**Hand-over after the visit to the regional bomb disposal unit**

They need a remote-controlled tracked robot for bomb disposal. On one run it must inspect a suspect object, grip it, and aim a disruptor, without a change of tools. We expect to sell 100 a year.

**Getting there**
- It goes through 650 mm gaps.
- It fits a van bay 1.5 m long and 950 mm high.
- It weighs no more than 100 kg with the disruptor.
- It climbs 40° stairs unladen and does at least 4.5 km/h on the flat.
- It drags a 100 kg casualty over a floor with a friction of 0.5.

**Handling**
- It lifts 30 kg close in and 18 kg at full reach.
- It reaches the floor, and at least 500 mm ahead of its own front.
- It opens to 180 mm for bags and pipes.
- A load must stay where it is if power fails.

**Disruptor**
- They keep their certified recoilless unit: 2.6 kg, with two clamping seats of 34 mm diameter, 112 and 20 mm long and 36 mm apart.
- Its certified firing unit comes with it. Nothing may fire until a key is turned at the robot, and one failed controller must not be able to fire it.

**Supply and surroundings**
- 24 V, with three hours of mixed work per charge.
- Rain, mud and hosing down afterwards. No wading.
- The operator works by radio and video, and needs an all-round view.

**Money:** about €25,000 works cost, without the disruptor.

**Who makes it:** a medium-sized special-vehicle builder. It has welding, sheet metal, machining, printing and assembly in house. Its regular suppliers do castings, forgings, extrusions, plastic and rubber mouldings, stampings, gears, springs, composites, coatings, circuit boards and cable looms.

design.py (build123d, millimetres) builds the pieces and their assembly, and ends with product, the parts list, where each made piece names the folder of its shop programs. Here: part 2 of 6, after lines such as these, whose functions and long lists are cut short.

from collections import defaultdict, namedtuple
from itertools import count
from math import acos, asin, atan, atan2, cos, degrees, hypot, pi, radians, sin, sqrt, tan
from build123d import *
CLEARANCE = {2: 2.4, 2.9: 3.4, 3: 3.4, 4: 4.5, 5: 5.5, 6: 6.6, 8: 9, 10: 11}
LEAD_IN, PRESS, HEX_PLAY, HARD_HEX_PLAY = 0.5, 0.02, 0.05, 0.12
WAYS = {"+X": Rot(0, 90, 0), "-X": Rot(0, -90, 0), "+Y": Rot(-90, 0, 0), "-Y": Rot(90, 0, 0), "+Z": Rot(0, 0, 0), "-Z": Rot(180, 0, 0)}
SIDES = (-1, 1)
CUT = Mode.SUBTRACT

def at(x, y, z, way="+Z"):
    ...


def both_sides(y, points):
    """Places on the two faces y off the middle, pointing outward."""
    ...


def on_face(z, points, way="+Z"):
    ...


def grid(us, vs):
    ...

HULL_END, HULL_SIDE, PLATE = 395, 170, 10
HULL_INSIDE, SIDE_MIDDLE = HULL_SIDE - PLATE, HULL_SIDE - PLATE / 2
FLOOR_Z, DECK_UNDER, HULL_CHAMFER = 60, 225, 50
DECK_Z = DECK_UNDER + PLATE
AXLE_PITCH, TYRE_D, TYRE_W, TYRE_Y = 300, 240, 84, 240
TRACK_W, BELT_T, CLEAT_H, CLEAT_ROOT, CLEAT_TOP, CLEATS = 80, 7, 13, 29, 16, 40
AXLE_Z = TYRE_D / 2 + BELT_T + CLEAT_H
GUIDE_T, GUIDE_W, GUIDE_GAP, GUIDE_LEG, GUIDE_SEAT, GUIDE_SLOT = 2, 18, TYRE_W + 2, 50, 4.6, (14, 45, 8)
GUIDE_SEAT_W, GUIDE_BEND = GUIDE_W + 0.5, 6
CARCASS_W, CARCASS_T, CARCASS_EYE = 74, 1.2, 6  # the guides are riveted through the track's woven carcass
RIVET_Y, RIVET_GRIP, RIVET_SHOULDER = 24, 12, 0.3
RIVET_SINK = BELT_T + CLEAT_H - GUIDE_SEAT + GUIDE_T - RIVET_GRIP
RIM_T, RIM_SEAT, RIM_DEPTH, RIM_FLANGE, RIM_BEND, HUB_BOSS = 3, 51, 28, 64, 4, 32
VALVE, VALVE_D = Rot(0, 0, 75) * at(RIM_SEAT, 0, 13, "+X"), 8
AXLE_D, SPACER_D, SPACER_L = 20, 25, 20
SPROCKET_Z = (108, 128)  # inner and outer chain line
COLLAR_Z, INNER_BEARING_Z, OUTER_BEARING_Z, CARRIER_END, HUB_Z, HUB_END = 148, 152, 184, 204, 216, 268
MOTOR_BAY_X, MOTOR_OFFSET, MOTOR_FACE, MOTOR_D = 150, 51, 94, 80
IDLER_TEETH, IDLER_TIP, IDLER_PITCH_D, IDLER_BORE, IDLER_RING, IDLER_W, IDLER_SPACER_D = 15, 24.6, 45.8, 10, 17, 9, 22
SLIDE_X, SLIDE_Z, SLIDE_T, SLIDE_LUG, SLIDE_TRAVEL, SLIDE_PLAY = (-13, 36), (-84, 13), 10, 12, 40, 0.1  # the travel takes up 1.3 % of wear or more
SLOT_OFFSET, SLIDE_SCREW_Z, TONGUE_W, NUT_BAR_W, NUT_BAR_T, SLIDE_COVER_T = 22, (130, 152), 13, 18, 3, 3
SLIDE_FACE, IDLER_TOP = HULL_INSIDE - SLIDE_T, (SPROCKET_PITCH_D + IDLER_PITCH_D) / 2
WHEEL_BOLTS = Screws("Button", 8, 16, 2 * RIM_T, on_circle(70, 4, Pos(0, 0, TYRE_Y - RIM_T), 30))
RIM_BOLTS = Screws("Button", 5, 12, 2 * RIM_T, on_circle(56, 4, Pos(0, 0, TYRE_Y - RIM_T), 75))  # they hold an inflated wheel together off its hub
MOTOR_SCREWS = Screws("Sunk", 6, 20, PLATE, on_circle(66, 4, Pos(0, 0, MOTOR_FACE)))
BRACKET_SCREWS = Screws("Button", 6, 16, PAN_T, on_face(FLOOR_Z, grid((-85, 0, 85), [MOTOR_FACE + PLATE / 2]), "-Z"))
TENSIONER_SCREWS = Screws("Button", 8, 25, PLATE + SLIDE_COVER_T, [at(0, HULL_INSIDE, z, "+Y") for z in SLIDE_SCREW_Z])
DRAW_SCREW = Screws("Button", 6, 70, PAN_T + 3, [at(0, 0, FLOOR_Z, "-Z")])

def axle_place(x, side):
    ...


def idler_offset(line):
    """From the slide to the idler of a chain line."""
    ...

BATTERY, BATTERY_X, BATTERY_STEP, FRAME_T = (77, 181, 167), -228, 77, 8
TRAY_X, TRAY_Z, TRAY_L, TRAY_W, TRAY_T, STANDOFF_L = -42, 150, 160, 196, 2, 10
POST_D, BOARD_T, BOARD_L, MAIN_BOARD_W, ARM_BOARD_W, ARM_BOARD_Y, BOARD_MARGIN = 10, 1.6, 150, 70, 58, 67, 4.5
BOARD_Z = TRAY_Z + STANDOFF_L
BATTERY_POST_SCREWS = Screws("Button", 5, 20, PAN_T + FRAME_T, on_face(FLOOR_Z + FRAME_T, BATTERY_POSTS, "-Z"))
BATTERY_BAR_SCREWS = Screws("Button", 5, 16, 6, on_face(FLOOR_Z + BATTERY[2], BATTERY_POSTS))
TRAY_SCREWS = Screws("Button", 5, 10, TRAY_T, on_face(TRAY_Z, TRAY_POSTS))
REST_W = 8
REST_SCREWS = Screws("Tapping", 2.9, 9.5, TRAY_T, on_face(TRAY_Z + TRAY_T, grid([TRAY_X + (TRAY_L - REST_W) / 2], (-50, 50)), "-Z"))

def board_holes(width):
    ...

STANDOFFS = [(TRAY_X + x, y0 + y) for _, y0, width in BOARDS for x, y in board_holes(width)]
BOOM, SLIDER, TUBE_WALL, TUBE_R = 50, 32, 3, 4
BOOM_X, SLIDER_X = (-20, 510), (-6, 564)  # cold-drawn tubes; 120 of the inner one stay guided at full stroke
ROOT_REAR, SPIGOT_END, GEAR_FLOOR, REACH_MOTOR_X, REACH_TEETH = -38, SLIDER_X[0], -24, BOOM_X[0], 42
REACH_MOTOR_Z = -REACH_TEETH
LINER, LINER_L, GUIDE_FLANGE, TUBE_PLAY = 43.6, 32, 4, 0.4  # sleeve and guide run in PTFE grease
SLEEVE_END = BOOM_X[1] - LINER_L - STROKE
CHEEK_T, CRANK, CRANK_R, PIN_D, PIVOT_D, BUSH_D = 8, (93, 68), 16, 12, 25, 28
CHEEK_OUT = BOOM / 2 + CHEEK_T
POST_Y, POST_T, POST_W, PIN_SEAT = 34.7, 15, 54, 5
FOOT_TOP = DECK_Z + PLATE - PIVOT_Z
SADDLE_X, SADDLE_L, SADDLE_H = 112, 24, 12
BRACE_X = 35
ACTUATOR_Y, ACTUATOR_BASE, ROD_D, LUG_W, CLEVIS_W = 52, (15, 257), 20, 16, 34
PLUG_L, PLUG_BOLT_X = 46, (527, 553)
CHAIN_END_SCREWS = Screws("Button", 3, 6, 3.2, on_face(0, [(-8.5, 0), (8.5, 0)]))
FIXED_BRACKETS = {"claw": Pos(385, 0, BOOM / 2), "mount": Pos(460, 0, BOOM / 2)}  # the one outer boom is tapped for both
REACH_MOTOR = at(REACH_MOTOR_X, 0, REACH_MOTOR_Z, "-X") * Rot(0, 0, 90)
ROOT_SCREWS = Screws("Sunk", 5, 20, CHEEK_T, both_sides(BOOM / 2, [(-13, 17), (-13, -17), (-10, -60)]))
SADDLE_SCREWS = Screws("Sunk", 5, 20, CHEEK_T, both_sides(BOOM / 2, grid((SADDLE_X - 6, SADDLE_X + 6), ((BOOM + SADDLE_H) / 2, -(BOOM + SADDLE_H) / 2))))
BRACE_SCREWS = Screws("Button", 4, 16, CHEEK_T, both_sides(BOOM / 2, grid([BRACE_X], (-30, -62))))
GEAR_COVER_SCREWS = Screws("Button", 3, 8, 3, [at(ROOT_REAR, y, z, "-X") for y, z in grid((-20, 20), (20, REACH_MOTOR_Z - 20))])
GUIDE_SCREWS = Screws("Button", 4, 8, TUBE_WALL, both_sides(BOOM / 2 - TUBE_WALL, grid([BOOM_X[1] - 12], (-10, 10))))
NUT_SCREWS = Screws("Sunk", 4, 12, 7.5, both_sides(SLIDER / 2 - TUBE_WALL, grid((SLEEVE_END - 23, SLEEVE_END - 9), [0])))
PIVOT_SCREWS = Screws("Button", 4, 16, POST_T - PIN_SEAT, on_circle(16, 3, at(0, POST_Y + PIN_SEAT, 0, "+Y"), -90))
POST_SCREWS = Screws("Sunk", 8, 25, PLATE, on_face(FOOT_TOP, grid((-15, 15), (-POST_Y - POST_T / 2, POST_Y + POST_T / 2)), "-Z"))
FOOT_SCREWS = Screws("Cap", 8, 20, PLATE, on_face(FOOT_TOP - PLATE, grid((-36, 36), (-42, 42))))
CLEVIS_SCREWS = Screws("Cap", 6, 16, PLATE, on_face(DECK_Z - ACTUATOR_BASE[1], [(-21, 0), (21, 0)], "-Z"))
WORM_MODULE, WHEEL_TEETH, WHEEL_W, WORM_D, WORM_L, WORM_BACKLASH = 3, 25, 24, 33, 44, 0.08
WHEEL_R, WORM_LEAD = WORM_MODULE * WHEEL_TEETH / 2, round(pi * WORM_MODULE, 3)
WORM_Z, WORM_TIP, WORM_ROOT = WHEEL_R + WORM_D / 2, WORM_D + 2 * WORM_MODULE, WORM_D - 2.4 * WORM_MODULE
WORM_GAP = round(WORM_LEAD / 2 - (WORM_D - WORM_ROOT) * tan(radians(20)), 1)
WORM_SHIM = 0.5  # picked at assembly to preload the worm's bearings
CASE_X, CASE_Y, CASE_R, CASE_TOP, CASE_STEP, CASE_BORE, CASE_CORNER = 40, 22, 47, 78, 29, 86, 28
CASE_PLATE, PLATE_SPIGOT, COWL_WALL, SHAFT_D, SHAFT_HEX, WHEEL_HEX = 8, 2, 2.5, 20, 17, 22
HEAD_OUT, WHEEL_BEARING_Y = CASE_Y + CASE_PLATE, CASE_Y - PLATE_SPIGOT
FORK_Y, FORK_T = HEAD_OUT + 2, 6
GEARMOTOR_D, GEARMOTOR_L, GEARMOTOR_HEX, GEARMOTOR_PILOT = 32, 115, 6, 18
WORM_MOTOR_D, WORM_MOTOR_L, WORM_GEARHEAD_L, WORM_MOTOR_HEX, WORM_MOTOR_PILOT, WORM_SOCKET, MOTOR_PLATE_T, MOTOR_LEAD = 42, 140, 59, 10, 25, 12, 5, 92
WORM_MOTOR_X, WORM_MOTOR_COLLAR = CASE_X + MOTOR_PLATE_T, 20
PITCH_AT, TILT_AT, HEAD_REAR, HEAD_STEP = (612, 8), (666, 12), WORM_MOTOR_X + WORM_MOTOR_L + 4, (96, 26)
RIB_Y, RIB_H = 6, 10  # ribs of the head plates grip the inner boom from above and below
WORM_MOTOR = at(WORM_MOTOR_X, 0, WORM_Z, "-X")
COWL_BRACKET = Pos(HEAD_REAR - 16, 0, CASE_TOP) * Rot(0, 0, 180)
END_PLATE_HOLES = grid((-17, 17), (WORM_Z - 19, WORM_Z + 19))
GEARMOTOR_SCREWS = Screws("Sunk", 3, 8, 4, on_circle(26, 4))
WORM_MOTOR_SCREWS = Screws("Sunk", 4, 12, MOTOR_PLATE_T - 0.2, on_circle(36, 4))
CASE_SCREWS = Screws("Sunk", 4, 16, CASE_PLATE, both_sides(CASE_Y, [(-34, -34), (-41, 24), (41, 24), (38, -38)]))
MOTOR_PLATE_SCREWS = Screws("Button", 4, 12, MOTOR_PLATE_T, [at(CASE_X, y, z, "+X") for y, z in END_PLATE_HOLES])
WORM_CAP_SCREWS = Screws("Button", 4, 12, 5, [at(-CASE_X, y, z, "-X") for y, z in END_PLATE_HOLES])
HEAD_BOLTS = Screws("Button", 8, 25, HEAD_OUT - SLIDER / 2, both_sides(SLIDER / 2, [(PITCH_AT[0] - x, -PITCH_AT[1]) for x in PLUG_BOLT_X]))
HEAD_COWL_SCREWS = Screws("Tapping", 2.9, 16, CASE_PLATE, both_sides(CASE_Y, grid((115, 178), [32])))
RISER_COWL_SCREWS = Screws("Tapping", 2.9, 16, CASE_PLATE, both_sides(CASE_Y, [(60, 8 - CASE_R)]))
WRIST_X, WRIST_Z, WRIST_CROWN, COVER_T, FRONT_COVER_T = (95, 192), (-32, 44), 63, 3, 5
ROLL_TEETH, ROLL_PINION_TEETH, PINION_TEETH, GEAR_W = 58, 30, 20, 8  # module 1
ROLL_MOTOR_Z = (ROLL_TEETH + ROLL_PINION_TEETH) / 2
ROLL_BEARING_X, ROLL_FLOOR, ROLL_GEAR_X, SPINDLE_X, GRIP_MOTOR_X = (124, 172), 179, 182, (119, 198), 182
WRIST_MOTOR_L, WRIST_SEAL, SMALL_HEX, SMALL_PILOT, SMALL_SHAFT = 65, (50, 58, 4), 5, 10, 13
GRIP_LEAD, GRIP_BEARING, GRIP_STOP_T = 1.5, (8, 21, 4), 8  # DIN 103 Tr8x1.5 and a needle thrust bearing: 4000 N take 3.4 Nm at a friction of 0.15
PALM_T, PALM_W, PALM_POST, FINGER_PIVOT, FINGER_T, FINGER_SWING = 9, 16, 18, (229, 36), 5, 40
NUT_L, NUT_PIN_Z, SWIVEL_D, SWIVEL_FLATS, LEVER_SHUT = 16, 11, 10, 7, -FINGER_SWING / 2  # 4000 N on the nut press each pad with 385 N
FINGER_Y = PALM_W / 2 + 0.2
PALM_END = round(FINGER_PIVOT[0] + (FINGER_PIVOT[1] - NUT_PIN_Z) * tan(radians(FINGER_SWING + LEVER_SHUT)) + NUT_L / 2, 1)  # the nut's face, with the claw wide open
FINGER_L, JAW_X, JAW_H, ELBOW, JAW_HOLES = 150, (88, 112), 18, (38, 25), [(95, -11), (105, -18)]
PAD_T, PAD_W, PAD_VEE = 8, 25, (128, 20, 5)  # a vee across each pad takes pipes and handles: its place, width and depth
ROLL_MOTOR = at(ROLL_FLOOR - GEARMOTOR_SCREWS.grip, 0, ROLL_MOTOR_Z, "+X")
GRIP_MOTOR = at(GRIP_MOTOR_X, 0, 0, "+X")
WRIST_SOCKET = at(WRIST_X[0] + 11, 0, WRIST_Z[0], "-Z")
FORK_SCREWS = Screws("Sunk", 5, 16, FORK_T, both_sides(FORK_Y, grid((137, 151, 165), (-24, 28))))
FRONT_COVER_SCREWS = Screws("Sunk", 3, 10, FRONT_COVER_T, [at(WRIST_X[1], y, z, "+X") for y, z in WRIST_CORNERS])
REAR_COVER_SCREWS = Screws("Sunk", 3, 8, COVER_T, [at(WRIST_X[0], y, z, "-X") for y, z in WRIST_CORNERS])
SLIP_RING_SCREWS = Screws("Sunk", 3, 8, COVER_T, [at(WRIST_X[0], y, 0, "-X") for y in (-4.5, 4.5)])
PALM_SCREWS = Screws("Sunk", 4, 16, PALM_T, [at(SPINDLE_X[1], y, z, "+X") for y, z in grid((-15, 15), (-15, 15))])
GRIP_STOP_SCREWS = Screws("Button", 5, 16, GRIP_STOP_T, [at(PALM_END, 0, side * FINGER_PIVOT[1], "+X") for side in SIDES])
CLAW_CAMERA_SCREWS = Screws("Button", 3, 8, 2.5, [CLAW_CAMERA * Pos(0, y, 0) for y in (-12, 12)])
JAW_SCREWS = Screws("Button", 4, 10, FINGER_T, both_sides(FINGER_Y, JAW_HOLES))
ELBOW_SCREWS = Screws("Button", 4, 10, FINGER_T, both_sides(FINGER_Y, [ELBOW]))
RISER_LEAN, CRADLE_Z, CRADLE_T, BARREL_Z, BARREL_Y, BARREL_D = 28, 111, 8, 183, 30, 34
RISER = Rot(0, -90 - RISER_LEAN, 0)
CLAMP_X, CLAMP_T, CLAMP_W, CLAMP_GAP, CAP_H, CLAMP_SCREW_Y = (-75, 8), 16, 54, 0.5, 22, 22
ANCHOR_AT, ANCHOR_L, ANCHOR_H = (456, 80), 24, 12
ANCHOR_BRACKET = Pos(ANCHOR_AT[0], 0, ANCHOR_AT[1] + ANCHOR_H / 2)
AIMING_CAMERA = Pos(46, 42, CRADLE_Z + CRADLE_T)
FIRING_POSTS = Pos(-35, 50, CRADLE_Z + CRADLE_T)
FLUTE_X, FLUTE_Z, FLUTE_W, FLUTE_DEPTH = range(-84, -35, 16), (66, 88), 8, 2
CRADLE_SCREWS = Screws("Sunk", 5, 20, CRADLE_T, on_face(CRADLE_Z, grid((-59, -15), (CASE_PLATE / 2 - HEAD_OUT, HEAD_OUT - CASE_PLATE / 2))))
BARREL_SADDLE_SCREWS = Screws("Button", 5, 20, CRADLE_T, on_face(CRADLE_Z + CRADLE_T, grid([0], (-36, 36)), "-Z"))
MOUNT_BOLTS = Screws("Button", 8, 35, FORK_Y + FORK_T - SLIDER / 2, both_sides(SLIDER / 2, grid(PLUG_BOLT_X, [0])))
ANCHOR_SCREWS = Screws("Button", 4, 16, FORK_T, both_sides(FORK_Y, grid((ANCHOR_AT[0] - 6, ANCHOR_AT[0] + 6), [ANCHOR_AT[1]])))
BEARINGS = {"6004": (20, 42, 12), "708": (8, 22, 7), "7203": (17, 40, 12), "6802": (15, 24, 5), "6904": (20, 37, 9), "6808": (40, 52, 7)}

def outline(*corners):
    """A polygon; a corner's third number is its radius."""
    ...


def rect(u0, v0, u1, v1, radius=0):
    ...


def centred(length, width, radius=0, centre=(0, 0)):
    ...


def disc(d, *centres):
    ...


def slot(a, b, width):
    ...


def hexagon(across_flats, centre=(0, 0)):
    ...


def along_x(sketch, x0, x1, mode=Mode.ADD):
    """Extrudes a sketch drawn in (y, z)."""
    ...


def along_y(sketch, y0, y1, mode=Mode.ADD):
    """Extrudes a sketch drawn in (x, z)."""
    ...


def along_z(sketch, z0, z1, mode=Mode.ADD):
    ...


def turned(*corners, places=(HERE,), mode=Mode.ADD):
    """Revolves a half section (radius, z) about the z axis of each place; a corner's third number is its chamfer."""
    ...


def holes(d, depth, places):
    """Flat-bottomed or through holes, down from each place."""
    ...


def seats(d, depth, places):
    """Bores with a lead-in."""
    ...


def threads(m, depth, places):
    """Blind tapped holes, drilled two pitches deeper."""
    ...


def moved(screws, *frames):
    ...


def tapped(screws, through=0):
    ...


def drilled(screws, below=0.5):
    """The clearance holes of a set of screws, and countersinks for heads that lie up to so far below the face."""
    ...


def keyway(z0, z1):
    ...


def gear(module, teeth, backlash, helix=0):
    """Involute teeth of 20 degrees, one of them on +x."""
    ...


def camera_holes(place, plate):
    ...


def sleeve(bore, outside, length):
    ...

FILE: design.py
def make_hub():
    face, bore = TYRE_Y - RIM_T, AXLE_D / 2 + 0.02
    with BuildPart() as hub:
        turned((bore, HUB_Z, LEAD_IN), (18, HUB_Z, 1), (18, face - PLATE), (43, face - PLATE, 1), (43, face, 1), (HUB_BOSS / 2, face), (HUB_BOSS / 2, HUB_END, 1), (bore, HUB_END, LEAD_IN))
        keyway(HUB_Z, HUB_END)
        tapped(WHEEL_BOLTS, PLATE)
        holes(11, PLATE, RIM_BOLTS.places)
    return hub.part


def make_rim_half():
    inner, outer, hole = RIM_BEND, RIM_BEND + RIM_T, HUB_BOSS / 2 + 0.25
    with BuildPart() as rim:
        section = outline((hole, 0), (RIM_SEAT, 0, outer), (RIM_SEAT, RIM_DEPTH, inner), (RIM_FLANGE, RIM_DEPTH), (RIM_FLANGE, RIM_DEPTH + RIM_T),
                          (RIM_SEAT - RIM_T, RIM_DEPTH + RIM_T, outer), (RIM_SEAT - RIM_T, RIM_T, inner), (hole, RIM_T))
        revolve(Plane.XZ * section, Axis.Z)
        for screws in (WHEEL_BOLTS, RIM_BOLTS):
            drilled(moved(screws, Pos(0, 0, -TYRE_Y)))
        holes(VALVE_D, 2 * RIM_T, [VALVE * Pos(0, 0, 1)])
    return rim.part


def cleat_places():
    """The cleats' places on the track's inner face: z points outward, x along the track."""
    r, run = TYRE_D / 2, 2 * AXLE_PITCH
    bend = pi * (r + BELT_T / 2)
    places = []
    for k in range(CLEATS):
        half, s = divmod(AXLE_PITCH + k * 2 * (run + bend) / CLEATS, run + bend)
        place = Pos(s - AXLE_PITCH, 0, r) if s <= run else Pos(AXLE_PITCH, 0, 0) * Rot(0, 180 * (s - run) / bend, 0) * Pos(0, 0, r)
        places.append(Rot(0, 180 * half, 0) * place)
    return places


def rivet_places(cleat):
    return [cleat * Pos(0, y, GUIDE_SEAT - GUIDE_T + RIVET_GRIP) for y in (-RIVET_Y, RIVET_Y)]


def track_blank():
    ends, top, half = ((-AXLE_PITCH, 0), (AXLE_PITCH, 0)), BELT_T + CLEAT_H, TRACK_W / 2
    cleat = Plane.XZ * outline((-CLEAT_ROOT / 2, BELT_T - 1), (CLEAT_ROOT / 2, BELT_T - 1), (CLEAT_TOP / 2, top, 3), (-CLEAT_TOP / 2, top, 3))
    seat = Plane.XZ * rect(-GUIDE_SEAT_W / 2, -2, GUIDE_SEAT_W / 2, GUIDE_SEAT)
    with BuildPart() as track:
        along_y(slot(*ends, TYRE_D + 2 * BELT_T) - slot(*ends, TYRE_D), -half, half)
        extrude([(place * cleat).face() for place in cleat_places()], amount=half, both=True)
        extrude([(place * seat).face() for place in cleat_places()[::2]], amount=half, both=True, mode=CUT)
    return track.part


def carcass_loop(height):
    """The carcass lies flat under each cleat, and runs taut to the next."""
    corners = [(place * Pos(side * GUIDE_SEAT_W / 2, 0, height)).position for place in cleat_places() for side in SIDES]
    return outline(*((corner.X, corner.Z) for corner in corners))


def track_rivets():
    return [place for cleat in cleat_places()[::2] for place in rivet_places(cleat)]


def make_track_carcass():
    """The rubber keys through a woven eye round each rivet."""
    with BuildPart() as band:
        along_y(carcass_loop(GUIDE_SEAT + CARCASS_T) - carcass_loop(GUIDE_SEAT), -CARCASS_W / 2, CARCASS_W / 2)
        extrude([(place * centred(CARCASS_EYE, CARCASS_EYE)).face() for place in track_rivets()], amount=-RIVET_GRIP, mode=CUT)
    return band.part


def make_track():
    with BuildPart() as track:
        add(track_blank())
        add(make_track_carcass(), mode=CUT)
        holes(4.1, RIVET_GRIP, track_rivets())
        turned((0, RIVET_SINK + 1), (4, RIVET_SINK + 1), (4, RIVET_SHOULDER), (0, RIVET_SHOULDER - 2.4), places=track_rivets(), mode=CUT)
    return track.part


def make_track_guide():
    inner, outer, tip = GUIDE_GAP / 2, GUIDE_GAP / 2 + GUIDE_T, -GUIDE_LEG
    first, last, width = GUIDE_SLOT
    with BuildPart() as guide:
        along_x(outline((-outer, tip), (-inner, tip), (-inner, -GUIDE_T, GUIDE_BEND), (inner, -GUIDE_T, GUIDE_BEND), (inner, tip), (outer, tip),
                        (outer, 0, GUIDE_BEND + GUIDE_T), (-outer, 0, GUIDE_BEND + GUIDE_T)), -GUIDE_W, GUIDE_W)
        along_y(slot((0, GUIDE_W), (0, tip + GUIDE_W / 2), GUIDE_W), -outer - 1, outer + 1, Mode.INTERSECT)
        along_y(slot((0, -first - width / 2), (0, width / 2 - last), width), -outer, outer, CUT)
        holes(4.1, GUIDE_T, on_face(0, [(0, -RIVET_Y), (0, RIVET_Y)]))
    return guide.part


def make_motor_bracket():
    r = MOTOR_D / 2 + 8
    end, motor = MOTOR_OFFSET + r, axle_place(MOTOR_OFFSET, 1)
    with BuildPart() as bracket:
        along_y(outline((-end, FLOOR_Z), (end, FLOOR_Z), (end, AXLE_Z + r, r), (-end, AXLE_Z + r, r)), MOTOR_FACE, MOTOR_FACE + PLATE)
        along_y(disc(50.1, (MOTOR_OFFSET, AXLE_Z)) + disc(MOTOR_D + 0.5, (-MOTOR_OFFSET, AXLE_Z)), MOTOR_FACE, MOTOR_FACE + PLATE, CUT)
        drilled(moved(MOTOR_SCREWS, motor))
        tapped(BRACKET_SCREWS)
    return bracket.part


def make_long_idler_spacer():
    return sleeve(IDLER_BORE + 0.2, IDLER_SPACER_D, idler_offset(SPROCKET_Z[0]))


def make_short_idler_spacer():
    return sleeve(IDLER_BORE + 0.2, IDLER_SPACER_D, idler_offset(SPROCKET_Z[1]))


def make_tensioner_slide():
    """About its idler, and milled to its thickness. The draw screw pulls in line with it, through the lug under the window."""
    (low, high), foot = (z - AXLE_Z - IDLER_TOP for z in SLIDE_SCREW_Z), SLIDE_Z[0]
    guide, window = slot((SLOT_OFFSET, low), (SLOT_OFFSET, high + SLIDE_TRAVEL), TONGUE_W + 2 * SLIDE_PLAY), rect(-5, foot + SLIDE_LUG, 5, -28, 1.5)
    with BuildPart() as slide:
        along_y(rect(SLIDE_X[0], foot, SLIDE_X[1], SLIDE_Z[1], 5) - guide - window - disc(IDLER_BORE), -SLIDE_T / 2, SLIDE_T / 2)
        holes(DRAW_SCREW.m, SLIDE_LUG, [at(0, 0, foot, "-Z")])
    return slide.part


def make_nut_bar():
    """A T-nut: its tongue is screwed tight to the side plate, and its head leaves the greased slide free to run."""
    (low, high), face = SLIDE_SCREW_Z, SLIDE_FACE - SLIDE_PLAY
    with BuildPart() as bar:
        along_y(rect(-NUT_BAR_W / 2, low - 10, NUT_BAR_W / 2, high + 10, 4), face - NUT_BAR_T, face)
        along_y(slot((0, low), (0, high), TONGUE_W), face, HULL_INSIDE)
        tapped(TENSIONER_SCREWS, HULL_INSIDE - face + NUT_BAR_T)
    return bar.part


def make_tensioner_cover():
    low, high = SLIDE_SCREW_Z
    with BuildPart() as cover:
        along_y(rect(-14, low - 10, 14, high + 10, 2), HULL_SIDE, HULL_SIDE + SLIDE_COVER_T)
        drilled(TENSIONER_SCREWS)
    return cover.part


# ---------------------------------------------------------------- battery and board mounts
def make_battery_frame():
    length, width = BATTERY_STEP + BATTERY[0] + 1, BATTERY[1] + 1
    with BuildPart() as frame:
        along_z(centred(length + 16, width + 34, 14, (BATTERY_X, 0)) - centred(length, width, 3, (BATTERY_X, 0)), FLOOR_Z, FLOOR_Z + FRAME_T)
        drilled(BATTERY_POST_SCREWS)
    return frame.part


def make_battery_bar():
    """It insulates, and is too wide to seat on a battery that stands the wrong way round."""
    z = FLOOR_Z + BATTERY[2]
    with BuildPart() as bar:
        along_z(centred(36, 214, 6, (BATTERY_X, 0)), z, z + BATTERY_BAR_SCREWS.grip)
        drilled(BATTERY_BAR_SCREWS)
    return bar.part


def post(length):
    with BuildPart() as piece:
        along_z(disc(POST_D), 0, length)
        threads(5, 15, [at(0, 0, 0, "-Z"), at(0, 0, length)])
    return piece.part


def make_battery_post():
    return post(BATTERY[2] - FRAME_T)


def make_tray_post():
    return post(TRAY_Z - FLOOR_Z)


def make_board_tray():
    with BuildPart() as tray:
        along_z(centred(TRAY_L, TRAY_W, 4, (TRAY_X, 0)) - disc(4.2, *STANDOFFS), TRAY_Z, TRAY_Z + TRAY_T)
        drilled(TRAY_SCREWS)
        drilled(REST_SCREWS)
    return tray.part


def make_board_rest():
    """Its groove takes the boards' rear edges, so that all their screws lie under the hatch."""
    back, edge, foot, roof = TRAY_X + TRAY_L / 2, TRAY_X + BOARD_L / 2 + 0.5, TRAY_Z + TRAY_T, BOARD_Z + BOARD_T + 0.3
    front = back - REST_W
    with BuildPart() as rest:
        along_y(outline((front, foot), (back, foot), (back, roof + 2.5, 1.5), (front + 1, roof + 2.5), (front + 1, roof + LEAD_IN), (front + 2, roof), (edge, roof), (edge, BOARD_Z),
                        (front + 1, BOARD_Z), (front, BOARD_Z - LEAD_IN)), -TRAY_W / 2 + 4, TRAY_W / 2 - 4)
        holes(2.3, STANDOFF_L, REST_SCREWS.places)
    return rest.part


def board(width):
    with BuildPart() as piece:
        along_z(centred(BOARD_L, width) - disc(3.2, *board_holes(width)), 0, BOARD_T)
    return piece.part


def make_main_board():
    return board(MAIN_BOARD_W)


def make_arm_board():
    return board(ARM_BOARD_W)


# ---------------------------------------------------------------- booms
def make_pivot_foot():
    with BuildPart() as foot:
        along_z(centred(90, 106, 6), FOOT_TOP - PLATE, FOOT_TOP)
        drilled(POST_SCREWS)
        drilled(FOOT_SCREWS)
    return foot.part


def make_pivot_post():
    with BuildPart() as piece:
        along_y(rect(-POST_W / 2, FOOT_TOP, POST_W / 2, 0) + disc(POST_W), POST_Y, POST_Y + POST_T)
        seats(PIVOT_D, PIN_SEAT, [at(0, POST_Y, 0, "-Y")])
        drilled(PIVOT_SCREWS)
        tapped(POST_SCREWS)
    return piece.part


def make_pivot_pin():
    r, length = PIVOT_D / 2 - 0.03, POST_Y + PIN_SEAT - BOOM / 2 - 0.7
    with BuildPart() as pin:
        turned((0, 0), (r, 0, LEAD_IN), (r, -length, LEAD_IN), (0, -length))
        tapped(moved(PIVOT_SCREWS, at(0, POST_Y + PIN_SEAT, 0, "+Y").inverse()))
    return pin.part


def cheek(side):
    x, z = CRANK
    with BuildPart() as plate:
        shape = outline((-41, -68, 8), (62, -68, 20), (128, -40, 10), (128, 42, 10), (x + 5, z + CRANK_R + 12, CRANK_R), (36, 30, 40), (-41, 30, 12))
        along_y(shape, side * BOOM / 2, side * CHEEK_OUT)
        seats(BUSH_D, CHEEK_T, both_sides(CHEEK_OUT, [(0, 0)]))
        seats(PIN_D, CHEEK_T, both_sides(CHEEK_OUT, [CRANK]))
        drilled(ROOT_SCREWS)
        drilled(SADDLE_SCREWS)
        drilled(BRACE_SCREWS)
    return plate.part


def make_left_cheek():
    return cheek(1)


def make_right_cheek():
    return cheek(-1)


def root_section():
    return rect(-BOOM / 2, REACH_MOTOR_Z - BOOM / 2, BOOM / 2, BOOM / 2, 2)


def make_root_block():
    _, outside, width = BEARINGS["708"]
    with BuildPart() as block:
        along_x(root_section(), ROOT_REAR, BOOM_X[0])
        along_x(centred(LINER, LINER, 3), BOOM_X[0], SPIGOT_END)
        along_x(rect(-BOOM / 2, REACH_MOTOR_Z - BOOM / 2, BOOM / 2, REACH_MOTOR_Z, 2), BOOM_X[0], 0)
        along_x(disc(REACH_TEETH + 4, (0, 0), (0, REACH_MOTOR_Z)), ROOT_REAR, GEAR_FLOOR, CUT)
        along_x(disc(16), GEAR_FLOOR, SPIGOT_END, CUT)
        seats(outside - PRESS, width, [at(GEAR_FLOOR, 0, 0, "-X"), at(SPIGOT_END, 0, 0, "+X")])
        along_x(disc(GEARMOTOR_D + 1, (0, REACH_MOTOR_Z)), REACH_MOTOR_X, 0, CUT)
        along_x(disc(GEARMOTOR_PILOT, (0, REACH_MOTOR_Z)), GEAR_FLOOR, REACH_MOTOR_X, CUT)
        drilled(moved(GEARMOTOR_SCREWS, REACH_MOTOR))
        tapped(ROOT_SCREWS)
        tapped(GEAR_COVER_SCREWS)
    return block.part


def make_bearing_spacer():
    """Between the inner rings of the lead screw's bearings, which stand back to back; the gear's nut clamps all three."""
    bore, _, width = BEARINGS["708"]
    return sleeve(bore + 0.1, 12, SPIGOT_END - GEAR_FLOOR - 2 * width)


def make_cheek_brace():
    """It ties the cheeks together round the reach motor."""
    leg = (BOOM - GEARMOTOR_D - 1) / 2
    with BuildPart() as brace:
        along_x(rect(-BOOM / 2, REACH_MOTOR_Z - BOOM / 2, BOOM / 2, -BOOM / 2, 1) - slot((0, REACH_MOTOR_Z), (0, 0), GEARMOTOR_D + 1), BRACE_X - PLATE / 2, BRACE_X + PLATE / 2)
        tapped(BRACE_SCREWS._replace(places=BRACE_SCREWS.places[::2]), leg)
        tapped(BRACE_SCREWS._replace(places=BRACE_SCREWS.places[1::2]))
    return brace.part


def make_gear_cover():
    with BuildPart() as cover:
        along_x(root_section(), ROOT_REAR - GEAR_COVER_SCREWS.grip, ROOT_REAR)
        drilled(GEAR_COVER_SCREWS)
    return cover.part


def make_reach_gear():
    with BuildPart() as wheel:
        along_z(gear(1, REACH_TEETH, 0.1), 0, GEAR_W)
        along_z(disc(12), GEAR_W, GEAR_W + 1)
        along_z(hexagon(GEARMOTOR_HEX + HEX_PLAY), 0, GEAR_W + 1, CUT)
    return wheel.part


def make_boom_saddle():
    with BuildPart() as saddle:
        along_y(centred(SADDLE_L, SADDLE_H, 0, (SADDLE_X, (BOOM + SADDLE_H) / 2)), -BOOM / 2, BOOM / 2)
        tapped(SADDLE_SCREWS)
    return saddle.part


def tube_section(size):
    return centred(size, size, TUBE_R) - centred(size - 2 * TUBE_WALL, size - 2 * TUBE_WALL, TUBE_R - TUBE_WALL)


def make_outer_boom():
    with BuildPart() as tube:
        along_x(tube_section(BOOM), *BOOM_X)
        holes(CLEARANCE[5], TUBE_WALL, ROOT_SCREWS.places)
        drilled(GUIDE_SCREWS)
        tapped(moved(CHAIN_END_SCREWS, *FIXED_BRACKETS.values()), TUBE_WALL)
    return tube.part


def make_inner_boom():
    with BuildPart() as tube:
        along_x(tube_section(SLIDER), *SLIDER_X)
        drilled(NUT_SCREWS)
        holes(CLEARANCE[8], TUBE_WALL, MOUNT_BOLTS.places)
    return tube.part


def slider_hole():
    return centred(SLIDER + TUBE_PLAY, SLIDER + TUBE_PLAY, TUBE_R + TUBE_PLAY / 2)


def make_boom_guide():
    with BuildPart() as guide:
        along_x(centred(LINER, LINER, 3), BOOM_X[1] - LINER_L, BOOM_X[1])
        along_x(centred(BOOM, BOOM, TUBE_R), BOOM_X[1], BOOM_X[1] + GUIDE_FLANGE)
        along_x(slider_hole(), BOOM_X[1] - LINER_L, BOOM_X[1] + GUIDE_FLANGE, CUT)
        tapped(GUIDE_SCREWS, 6)
    return guide.part


def make_slide_sleeve():
    """Only its rear land bears; the slimmer neck meets the guide at the end of the stroke."""
    with BuildPart() as piece:
        along_x(centred(LINER, LINER, 3), SLIDER_X[0], SLIDER_X[0] + 24)
        along_x(centred(LINER - 1.6, LINER - 1.6, 3), SLIDER_X[0], SLEEVE_END)
        along_x(slider_hole() + disc(12.4, *grid((-10.8, 10.8), (-10.8, 10.8))), SLIDER_X[0], SLEEVE_END, CUT)
        drilled(NUT_SCREWS, 1.5)
    return piece.part


def make_boom_plug():
    size = SLIDER - 2 * TUBE_WALL - TUBE_PLAY
    with BuildPart() as plug:
        along_x(centred(size, size, 2), SLIDER_X[1] - PLUG_L, SLIDER_X[1])
        along_y(disc(8, *grid(PLUG_BOLT_X, [0])), -size, size, CUT)
    return plug.part


def crank_pin(length):
    r = PIN_D / 2 - 0.02
    with BuildPart() as pin:
        turned((0, 0), (r, 0, LEAD_IN), (r, length, LEAD_IN), (0, length))
        threads(6, 17, [at(0, 0, 0, "-Z"), at(0, 0, length)])
    return pin.part


PIN_END = ACTUATOR_Y + ROD_D / 2 + 0.3


def make_long_crank_pin():
    return crank_pin(2 * PIN_END)


def make_short_crank_pin():
    return crank_pin(PIN_END + CHEEK_OUT)


def make_crank_spacer():
    return sleeve(PIN_D + 0.1, 18, ACTUATOR_Y - ROD_D / 2 - CHEEK_OUT - 0.2)


def make_actuator_clevis():
    foot, gap = DECK_Z - ACTUATOR_BASE[1], LUG_W / 2 + 0.2
    with BuildPart() as clevis:
        along_y(outline((-28, foot), (28, foot), (28, foot + 7), (13, foot + 7, 4.5), (13, 13, 12), (-13, 13, 12), (-13, foot + 7, 4.5), (-28, foot + 7)), -CLEVIS_W / 2, CLEVIS_W / 2)
        along_x(rect(-gap, foot + 7, gap, 13), -28, 28, CUT)
        along_y(disc(PIN_D), gap, CLEVIS_W / 2, CUT)
        along_y(disc(10), -CLEVIS_W / 2, -gap, CUT)
        tapped(CLEVIS_SCREWS, 7)
    return clevis.part


# ---------------------------------------------------------------- worm drive of the claw pitch and the mount tilt
def make_worm_case():
    with BuildPart() as case:
        along_y(outline((-CASE_R, -CASE_R, CASE_CORNER), (CASE_R, -CASE_R), (CASE_R, CASE_STEP), (CASE_X, CASE_STEP), (CASE_X, CASE_TOP), (-CASE_X, CASE_TOP), (-CASE_X, CASE_STEP), (-CASE_R, CASE_STEP)),
                -CASE_Y, CASE_Y)
        along_y(disc(CASE_BORE) + rect(-WORM_L / 2 - 3, 0, WORM_L / 2 + 3, CASE_TOP - 3, 6.5), -CASE_Y, CASE_Y, CUT)
        seats(BEARINGS["7203"][1] - PRESS, CASE_X, [at(CASE_X, 0, WORM_Z, "+X"), at(-CASE_X, 0, WORM_Z, "-X")])
        tapped(CASE_SCREWS)
        tapped(MOTOR_PLATE_SCREWS)
        tapped(WORM_CAP_SCREWS)
    return case.part


def end_cap_section():
    return rect(-CASE_Y, 2 * WORM_Z - CASE_TOP, CASE_Y, CASE_TOP, 1)

def make_worm_cap():
    with BuildPart() as cap:
        along_x(end_cap_section(), -CASE_X - WORM_CAP_SCREWS.grip, -CASE_X)
        drilled(WORM_CAP_SCREWS)
    return cap.part


def make_motor_plate():
    with BuildPart() as plate:
        along_x(end_cap_section() - disc(WORM_MOTOR_PILOT, (0, WORM_Z)), CASE_X, WORM_MOTOR_X)
        drilled(MOTOR_PLATE_SCREWS)
        drilled(moved(WORM_MOTOR_SCREWS, WORM_MOTOR))
    return plate.part


def worm_blank():
    bore, _, width = BEARINGS["7203"]
    end, shoulder, half, neck, socket = CASE_X - 0.5, CASE_X - width, WORM_L / 2, 11, WORM_MOTOR_HEX / 2
    with BuildPart() as blank:
        turned((0, -end), (bore / 2, -end, LEAD_IN), (bore / 2, WORM_SHIM - shoulder), (neck, WORM_SHIM - shoulder), (neck, -half), (WORM_TIP / 2, -half), (WORM_TIP / 2, half), (neck, half),
               (neck, shoulder), (bore / 2, shoulder), (bore / 2, end, LEAD_IN), (socket, end), (socket, end - WORM_SOCKET - 3), (0, end - WORM_SOCKET - 4.8))
    return blank.part


def make_worm():
    root, top = WORM_ROOT / 2, WORM_TIP / 2 + 0.5
    flare = WORM_GAP / 2 + (top - root) * tan(radians(20))
    groove = Face(Wire.make_polygon([(root, 0, -WORM_GAP / 2), (top, 0, -flare), (top, 0, flare), (root, 0, WORM_GAP / 2)]))
    one_turn = Solid.sweep(groove, Edge.make_helix(WORM_LEAD, WORM_LEAD, root), is_frenet=True)
    with BuildPart() as worm:
        add(worm_blank().rotate(Axis.Z, 90))
        for k in range(-3, 3):
            add(one_turn.moved(Pos(0, 0, k * WORM_LEAD)), mode=CUT)
        along_z(hexagon(WORM_MOTOR_HEX + HEX_PLAY), CASE_X - WORM_SOCKET, CASE_X, CUT)
    return worm.part


def tooth_gap(z):
    """The gap that the worm's thread rolls out of the wheel, z off its middle plane; the worm lies on -y."""
    root, rise, flanks = WORM_Z - sqrt((WORM_TIP / 2 + 0.2 * WORM_MODULE) ** 2 - z * z), WORM_LEAD / (2 * pi), []
    for side in SIDES:
        points = []
        for k in range(6):
            height = root + 0.4 + (WHEEL_R + 1.3 * WORM_MODULE - root) * k / 5
            depth = WORM_Z - height
            r = hypot(depth, z)
            flank = rise * atan2(z, depth) + side * (WORM_LEAD / 4 + WORM_BACKLASH / 2 - (r - WORM_D / 2) * tan(radians(20)))
            contact = (WHEEL_R - height) / (rise * z / r ** 2 + side * tan(radians(20)) * depth / r)
            points.append(Vector(contact, -height, z).rotate(Axis.Z, degrees((flank - contact) / WHEEL_R)))
        flanks.append(points)
    floor = [Vector(points[0].X, points[0].Y).normalized() * root + Vector(0, 0, z) for points in flanks]
    return Wire([*(Edge.make_spline(points) for points in flanks), Edge.make_line(flanks[0][-1], flanks[1][-1]), *Wire.make_polygon([flanks[0][0], *floor, flanks[1][0]], close=False).edges()])


def make_worm_wheel():
    """A stock throated wheel: its teeth wrap round the worm."""
    half = WHEEL_W / 2
    gap = Solid.make_loft([tooth_gap((half + 0.5) * k / 3) for k in range(-3, 4)])
    with BuildPart() as wheel:
        along_z(disc(2 * WHEEL_R + 3 * WORM_MODULE), -half, half)
        Torus(WORM_Z, WORM_D / 2 - WORM_MODULE, mode=CUT)
        for k in range(WHEEL_TEETH):
            add(gap.rotate(Axis.Z, 360 * (k + 0.5) / WHEEL_TEETH), mode=CUT)
        seats(WHEEL_HEX, half, [at(0, 0, half), at(0, 0, -half, "-Z")])
        along_z(hexagon(WHEEL_HEX + HEX_PLAY), -half, half, CUT)
    return wheel.part


def wheel_shaft_blank():
    r, end, corner, collar = SHAFT_D / 2, FORK_Y + FORK_T - 0.3, WHEEL_HEX / 2 + 2, WHEEL_W / 2 - 0.2
    with BuildPart() as blank:
        turned((0, -end), (r, -end, LEAD_IN), (r, -collar), (corner, -collar), (corner, collar), (r, collar), (r, end, LEAD_IN), (0, end))
        threads(6, 17, [at(0, 0, -end, "-Z"), at(0, 0, end)])
    return blank.part


def make_wheel_shaft():
    with BuildPart() as shaft:
        add(wheel_shaft_blank())
        for side in SIDES:
            along_z(disc(2 * SHAFT_D) - hexagon(SHAFT_HEX - HEX_PLAY), side * FORK_Y, side * (FORK_Y + FORK_T), CUT)
        along_z(disc(2 * SHAFT_D) - hexagon(WHEEL_HEX), -WHEEL_W / 2, WHEEL_W / 2, CUT)
    return shaft.part


def make_wheel_spacer():
    bore, length = SHAFT_D / 2 + 0.05, WHEEL_BEARING_Y - WHEEL_W / 2
    with BuildPart() as spacer:
        turned((bore, 0, 0.3), (14, 0, 0.3), (14, length - 2, 0.3), (11.75, length - 2), (11.75, length, 0.3), (bore, length, 0.3))
    return spacer.part


def worm_side_plate(shape, side, *screw_sets, cradle=False):
    _, outside, width = BEARINGS["6904"]
    with BuildPart() as plate:
        along_y(shape, side * CASE_Y, side * HEAD_OUT)
        along_y(disc(CASE_BORE - 0.05), side * WHEEL_BEARING_Y, side * CASE_Y)
        along_y(disc(32), side * WHEEL_BEARING_Y, side * HEAD_OUT, CUT)
        seats(outside - PRESS, width, [at(0, side * WHEEL_BEARING_Y, 0, "-Y" if side > 0 else "+Y")])
        if side > 0:
            along_y(disc(13, (WORM_MOTOR_X + MOTOR_LEAD, WORM_Z)), CASE_Y, HEAD_OUT, CUT)
        if cradle:
            tapped(moved(CRADLE_SCREWS, RISER.inverse()))
        else:
            front, rear, middle, half = CASE_R + 3, HEAD_STEP[0], -PITCH_AT[1], SLIDER / 2 + 0.1
            along_y(rect(front, middle - half - RIB_H, rear, middle + half + RIB_H), side * RIB_Y, side * CASE_Y)
            along_y(rect(front, middle - half, rear, middle + half), side * RIB_Y, side * SLIDER / 2, CUT)
        for screws in (CASE_SCREWS, *screw_sets):
            drilled(screws)
    return plate.part


def head_outline():
    x, z = HEAD_STEP
    return outline((-CASE_R, -CASE_R, CASE_CORNER), (CASE_R + 3, -CASE_R, 20), (x, -PITCH_AT[1] - SLIDER / 2 - RIB_H - 3, 3), (x, z, 6.5), (HEAD_REAR, z, 3), (HEAD_REAR, CASE_TOP, 3), (-CASE_R, CASE_TOP, 6))


def make_right_head_plate():
    return worm_side_plate(head_outline(), 1, HEAD_BOLTS, HEAD_COWL_SCREWS)


def make_left_head_plate():
    return worm_side_plate(head_outline(), -1, HEAD_BOLTS, HEAD_COWL_SCREWS)


def cowl_holes(screws):
    """Pilot holes for its own screws, and room for the heads on the motor plate."""
    holes(2.3, CASE_Y, screws.places)
    for y, z in END_PLATE_HOLES:
        along_x(centred(11, 11, 0, (y, z)), WORM_MOTOR_X, WORM_MOTOR_X + 2.5, CUT)


def make_head_cowl():
    front, wide, slim = WORM_MOTOR_X + 0.3, WORM_MOTOR_D / 2 + 0.5, GEARMOTOR_D / 2 + 0.5
    with BuildPart() as cowl:
        along_y(outline((CASE_R + 0.5, HEAD_STEP[1]), (HEAD_REAR, HEAD_STEP[1], 3), (HEAD_REAR, CASE_TOP, 3), (front, CASE_TOP), (front, WORM_Z), (CASE_R + 0.5, WORM_Z)), -CASE_Y, CASE_Y)
        along_y(rect(CASE_X, WORM_Z - wide, front + WORM_GEARHEAD_L + 1, WORM_Z + wide) + rect(CASE_X, WORM_Z - slim, HEAD_REAR - 3, WORM_Z + slim), -CASE_Y, CASE_Y, CUT)
        cowl_holes(HEAD_COWL_SCREWS)
        holes(2.3, 8, moved(CHAIN_END_SCREWS, COWL_BRACKET).places)
    return cowl.part


def under_cradle(z, below=0):
    """The point of the riser at height z that lies on the cradle's underside, or so far below it."""
    return (CRADLE_Z - below + z * sin(radians(RISER_LEAN))) / cos(radians(RISER_LEAN)), z


def riser_outline():
    return outline((-CASE_R, -CASE_R, CASE_CORNER), under_cradle(-CASE_R), (*under_cradle(CASE_STEP), 6.5), (HEAD_REAR, CASE_STEP, 6), (HEAD_REAR, CASE_TOP, 6), (-CASE_R, CASE_TOP, 6))


def make_left_riser_plate():
    return worm_side_plate(riser_outline(), 1, RISER_COWL_SCREWS, cradle=True)


def make_right_riser_plate():
    with BuildPart() as plate:
        add(worm_side_plate(riser_outline(), -1, RISER_COWL_SCREWS, cradle=True))
        for x in FLUTE_X:
            ends = [(RISER.inverse() * Pos(x, 0, z)).position for z in FLUTE_Z]
            along_y(slot(*((end.X, end.Z) for end in ends), FLUTE_W), -HEAD_OUT, FLUTE_DEPTH - HEAD_OUT, CUT)
    return plate.part


def make_riser_cowl():
    low, foot, front, wall = -CASE_R, CASE_R + 0.3, WORM_MOTOR_X + 0.3, COWL_WALL
    outside = [(foot, low), under_cradle(low, 0.3), under_cradle(CASE_STEP, 0.3), (HEAD_REAR, CASE_STEP, 6), (HEAD_REAR, CASE_TOP, 6), (front, CASE_TOP)]
    inside = [(front, CASE_TOP - wall), (HEAD_REAR - wall, CASE_TOP - wall, 3.5), (HEAD_REAR - wall, CASE_STEP + wall, 3.5), (*under_cradle(CASE_STEP + wall, 3), 3), (*under_cradle(low + wall, 3), 3),
              (68, low + wall, 2), (68, low + 14, 3), (52, low + 14, 3), (52, low + wall, 2), (foot, low + wall)]
    with BuildPart() as cowl:
        along_y(outline(*outside, *inside), -CASE_Y, CASE_Y)
        cowl_holes(RISER_COWL_SCREWS)
    return cowl.part


# ---------------------------------------------------------------- wrist and claw
def wrist_fork(side):
    low, high = WRIST_Z
    along_y(outline((-26, low, 25), (WRIST_X[1], low, 2), (WRIST_X[1], high, 2), (50, high, 20), (-26, 20, 25)) - hexagon(SHAFT_HEX), side * FORK_Y, side * (FORK_Y + FORK_T))
    drilled(FORK_SCREWS)


def make_wrist_fork():
    with BuildPart() as plate:
        wrist_fork(1)
    return plate.part


def make_camera_fork():
    with BuildPart() as plate:
        wrist_fork(-1)
        tapped(CLAW_CAMERA_SCREWS, FORK_T)
    return plate.part


def wrist_section():
    low, high = WRIST_Z
    return outline((-FORK_Y, low), (FORK_Y, low), (FORK_Y, high), (15, WRIST_CROWN, 12), (-15, WRIST_CROWN, 12), (-FORK_Y, high))


def make_wrist_housing():
    _, outside, width = BEARINGS["6808"]
    rear, motor = ROLL_BEARING_X[0], (0, ROLL_MOTOR_Z)
    with BuildPart() as housing:
        along_x(wrist_section(), *WRIST_X)
        along_x(rect(-28, -27.5, 28, 38, 16) + disc(GEARMOTOR_D + 2, motor), WRIST_X[0], rear, CUT)
        along_x(disc(ROLL_TEETH + 3) + disc(ROLL_PINION_TEETH + 4.5, motor), ROLL_FLOOR, WRIST_X[1], CUT)
        along_x(disc(48), rear, ROLL_FLOOR, CUT)
        seats(outside, width, [at(rear, 0, 0, "-X"), at(ROLL_FLOOR, 0, 0, "+X")])  # J7, as the thin rings bear no tighter seat
        along_x(disc(GEARMOTOR_D + 0.5, motor), rear, ROLL_MOTOR.position.X, CUT)
        along_x(disc(GEARMOTOR_PILOT, motor), rear, ROLL_FLOOR, CUT)
        holes(16, 10, [WRIST_SOCKET])
        drilled(moved(GEARMOTOR_SCREWS, ROLL_MOTOR))
        for screws in (FORK_SCREWS, FRONT_COVER_SCREWS, REAR_COVER_SCREWS):
            tapped(screws)
    return housing.part


def make_wrist_front_cover():
    with BuildPart() as cover:
        along_x(wrist_section(), WRIST_X[1], WRIST_X[1] + FRONT_COVER_T)
        seats(WRIST_SEAL[1], FRONT_COVER_T, [at(WRIST_X[1] + FRONT_COVER_T, 0, 0, "+X")])
        drilled(FRONT_COVER_SCREWS)
    return cover.part


def make_wrist_rear_cover():
    with BuildPart() as cover:
        along_x(wrist_section(), WRIST_X[0] - COVER_T, WRIST_X[0])
        drilled(REAR_COVER_SCREWS)
        drilled(SLIP_RING_SCREWS)
    return cover.part


SPINDLE_WALL = GRIP_MOTOR_X + GEARMOTOR_SCREWS.grip


def roll_spindle_blank():
    (z0, z1), r, clip, nose = SPINDLE_X, BEARINGS["6808"][0] / 2, ROLL_BEARING_X[0], WRIST_SEAL[0] / 2
    tip, bore, pilot = ROLL_TEETH / 2 + 1, GEARMOTOR_D / 2 + 1, GEARMOTOR_PILOT / 2
    with BuildPart() as blank:
        turned((bore, z0), (r, z0, 0.3), (r, clip - 1.85), (18.75, clip - 1.85), (18.75, clip), (r, clip),  # groove for a DIN 471 ring
               (r, ROLL_FLOOR), (21.7, ROLL_FLOOR), (21.7, ROLL_GEAR_X), (tip, ROLL_GEAR_X), (tip, ROLL_GEAR_X + GEAR_W), (nose, ROLL_GEAR_X + GEAR_W), (nose, z1, LEAD_IN),
               (bore + 0.5, z1, LEAD_IN), (bore + 0.5, SPINDLE_WALL), (pilot, SPINDLE_WALL), (pilot, GRIP_MOTOR_X), (bore, GRIP_MOTOR_X))
    return blank.part


def make_roll_spindle():
    upright = WAYS["+X"].inverse()
    with BuildPart() as spindle:
        add(roll_spindle_blank())
        along_z(disc(2 * ROLL_TEETH) - gear(1, ROLL_TEETH, 0.1), ROLL_GEAR_X, ROLL_GEAR_X + GEAR_W, CUT)
        drilled(moved(GEARMOTOR_SCREWS, upright * GRIP_MOTOR), 0.1)
        tapped(moved(PALM_SCREWS, upright))
    return spindle.part


def make_roll_pinion():
    """Case-hardened; its bonded hexagon has room for the quench."""
    with BuildPart() as pinion:
        along_z(gear(1, ROLL_PINION_TEETH, 0.1), 0, GEAR_W)
        along_z(hexagon(GEARMOTOR_HEX + HARD_HEX_PLAY), 0, GEAR_W, CUT)
    return pinion.part


def make_pinion():
    with BuildPart() as pinion:
        along_z(gear(1, PINION_TEETH, 0.1), 0, GEAR_W)
        along_z(hexagon(SMALL_HEX + HEX_PLAY), 0, GEAR_W, CUT)
    return pinion.part


def make_palm():
    (x, z), back, half, end = FINGER_PIVOT, SPINDLE_X[1], PALM_W / 2, FINGER_PIVOT[1] + PALM_POST / 2
    with BuildPart() as palm:
        along_x(outline((-24, -20, 6), (-half, -end), (half, -end), (24, -20, 6), (24, 20, 6), (half, end), (-half, end), (-24, 20, 6)) - disc(8.2), back, back + PALM_T)
        for side in SIDES:
            along_x(centred(PALM_W, PALM_POST, 0, (0, side * z)), back + PALM_T, PALM_END)
        along_y(disc(6.1, (x, -z), (x, z)), -half, half, CUT)
        along_x(disc(GRIP_BEARING[1] + 0.5), back, GRIP_SCREW_X[1] + GRIP_BEARING[2], CUT)
        drilled(PALM_SCREWS)
        tapped(GRIP_STOP_SCREWS)
    return palm.part


def make_grip_stop():
    """It bridges the palm's posts. The nut meets it with the claw wide open, and the motor's current rises"""
    with BuildPart() as bar:
        along_x(centred(PALM_W - 0.6, 2 * FINGER_PIVOT[1] + PALM_POST, 2), PALM_END, PALM_END + GRIP_STOP_T)
        drilled(GRIP_STOP_SCREWS)
    return bar.part


GRIP_END_PLAY = 0.4
GRIP_SCREW_X, GRIP_THREAD_L = (SPINDLE_WALL + 1.5 + GRIP_END_PLAY, SPINDLE_X[1] - 1, 245.5), 36  # head, shoulder and tip; the head runs between a thrust washer and the needle bearing


def grip_screw_blank():
    head, shoulder, tip = GRIP_SCREW_X
    with BuildPart() as blank:
        turned((GEARMOTOR_HEX / 2, head), (12, head, 0.3), (12, shoulder), (4, shoulder), (4, tip, 0.8), (0, tip), (0, head + 8.1), (GEARMOTOR_HEX / 2, head + 7))
    return blank.part


def make_grip_screw():
    with BuildPart() as piece:
        add(grip_screw_blank())
        along_z(hexagon(GEARMOTOR_HEX + HEX_PLAY), GRIP_SCREW_X[0], GRIP_SCREW_X[0] + 6.5, CUT)
    return piece.part


def make_grip_nut():
    """It slides between the posts of the palm, which take the side force when one finger alone is loaded."""
    with BuildPart() as nut:
        along_y(centred(NUT_L, 2 * FINGER_PIVOT[1] - PALM_POST - 0.1, 1) - disc(SWIVEL_D, (0, -NUT_PIN_Z), (0, NUT_PIN_Z)), -PALM_W / 2, PALM_W / 2)
        along_x(disc(8), -NUT_L / 2, NUT_L / 2, CUT)
    return nut.part


def swivel_pin_blank():
    r, end = SWIVEL_D / 2 - 0.02, FINGER_Y + FINGER_T
    with BuildPart() as blank:
        turned((0, -end), (r, -end, 0.3), (r, end, 0.3), (0, end))
    return blank.part


def make_swivel_pin():
    """It turns in the nut, and its flats slide in the forks of a finger's two plates."""
    with BuildPart() as pin:
        add(swivel_pin_blank())
        for side in SIDES:
            along_z(disc(3 * SWIVEL_D) - centred(SWIVEL_FLATS, 2 * SWIVEL_D), side * PALM_W / 2, side * (FINGER_Y + FINGER_T), CUT)
    return pin.part


def make_finger_plate():
    """Drawn shut about its pivot, z pointing away from the other finger."""
    inner, lever, gap = PAD_T - FINGER_PIVOT[1], FINGER_PIVOT[1] - NUT_PIN_Z, SWIVEL_FLATS / 2 + 0.1
    prong = [(12, -lever - 6, 4), (gap, -lever - 6, 0.5), (gap, 6 - lever, 1.5)]
    fork = [(*tuple(Vector(u, v).rotate(Axis.Z, LEVER_SHUT))[:2], r) for u, v, r in [(-u, v, r) for u, v, r in prong] + prong[::-1]]
    with BuildPart() as plate:
        shape = outline(*fork, (17, 10, 16), (40, 16, 24), (JAW_X[1] - 8, inner, 6), (JAW_X[1], inner), (JAW_X[1], inner + JAW_H), (42, 38, 30), (-3, 27, 30))
        along_y(shape - disc(6 - PRESS), FINGER_Y, FINGER_Y + FINGER_T)
        along_y(slot((9, 16), (23, 22), 5) + disc(5, *((53 + 10 * k, 18 - 6.8 * k) for k in range(4))), FINGER_Y, FINGER_Y + FINGER_T, CUT)
        drilled(JAW_SCREWS)
        drilled(ELBOW_SCREWS)
    return plate.part


def make_finger_spacer():
    return sleeve(4, 10, 2 * FINGER_Y)


def make_jaw():
    inner, wide = PAD_T - FINGER_PIVOT[1], FINGER_Y + FINGER_T
    with BuildPart() as jaw:
        along_y(outline((JAW_X[0], inner + 11, 2), (JAW_X[1] - 8, inner, 6), (FINGER_L, inner), (FINGER_L, inner + 9, 3), (JAW_X[0], inner + JAW_H + 8, 2)), -wide, wide)
        for side in SIDES:
            along_y(rect(JAW_X[0], inner, JAW_X[1] + 0.2, 0), side * FINGER_Y, side * wide, CUT)
        tapped(JAW_SCREWS, FINGER_Y)
    return jaw.part


def make_jaw_pad():
    """It covers the jaw from its rear end, round the knee, to the tip."""
    (x, width, depth), face, knee = PAD_VEE, -FINGER_PIVOT[1], JAW_X[1] - 8
    back = face + PAD_T
    with BuildPart() as pad:
        along_y(outline((JAW_X[0], back + 11), (JAW_X[0] - 4, back + 4, 2), (knee - 3, face, 10), (x - width / 2, face), (x, face + depth, 2), (x + width / 2, face), (FINGER_L, face, 1), (FINGER_L, back), (knee, back, 6)),
                -PAD_W / 2, PAD_W / 2)
    return pad.part


# ---------------------------------------------------------------- disruptor mount
def make_mount_fork():
    (x, z), (ear_x, ear_z) = TILT_AT, ANCHOR_AT
    with BuildPart() as plate:
        shape = outline((517, -16, 3), (570, -16, 20), (x - 30, z - 42, 30), (x + 42, z - 42, 40), (x + 42, z + 40, 40), (x - 30, z + 40, 30), (590, 30, 30), (545, 30, 20),
                        (ear_x + 14, ear_z + 6, 6), (ear_x - 14, ear_z + 6, 4), (ear_x - 14, ear_z - 8, 6), (517, 18, 6))
        along_y(shape - hexagon(SHAFT_HEX, TILT_AT), FORK_Y, FORK_Y + FORK_T)
        drilled(MOUNT_BOLTS)
        drilled(ANCHOR_SCREWS)
    return plate.part


def make_fork_packer():
    with BuildPart() as packer:
        along_y(rect(SLIDER_X[1] - PLUG_L, -SLIDER / 2, SLIDER_X[1], SLIDER / 2), SLIDER / 2, FORK_Y)
        drilled(MOUNT_BOLTS)
    return packer.part


def make_carrier_anchor():
    with BuildPart() as bar:
        along_y(centred(ANCHOR_L, ANCHOR_H, 0, ANCHOR_AT), -FORK_Y, FORK_Y)
        tapped(ANCHOR_SCREWS)
        tapped(moved(CHAIN_END_SCREWS._replace(length=8), ANCHOR_BRACKET))
    return bar.part


def make_cradle():
    with BuildPart() as plate:
        along_z(outline((-87, -46, 4), (20, -46, 6), (30, 20, 10), (72, 20, 4), (72, 62, 4), (-87, 62, 4)), CRADLE_Z, CRADLE_Z + CRADLE_T)
        drilled(CRADLE_SCREWS)
        drilled(moved(BARREL_SADDLE_SCREWS, *(Pos(x, 0, 0) for x in CLAMP_X)))
        camera_holes(AIMING_CAMERA, CRADLE_T)
        holes(12, CRADLE_T, [FIRING_POSTS])
    return plate.part
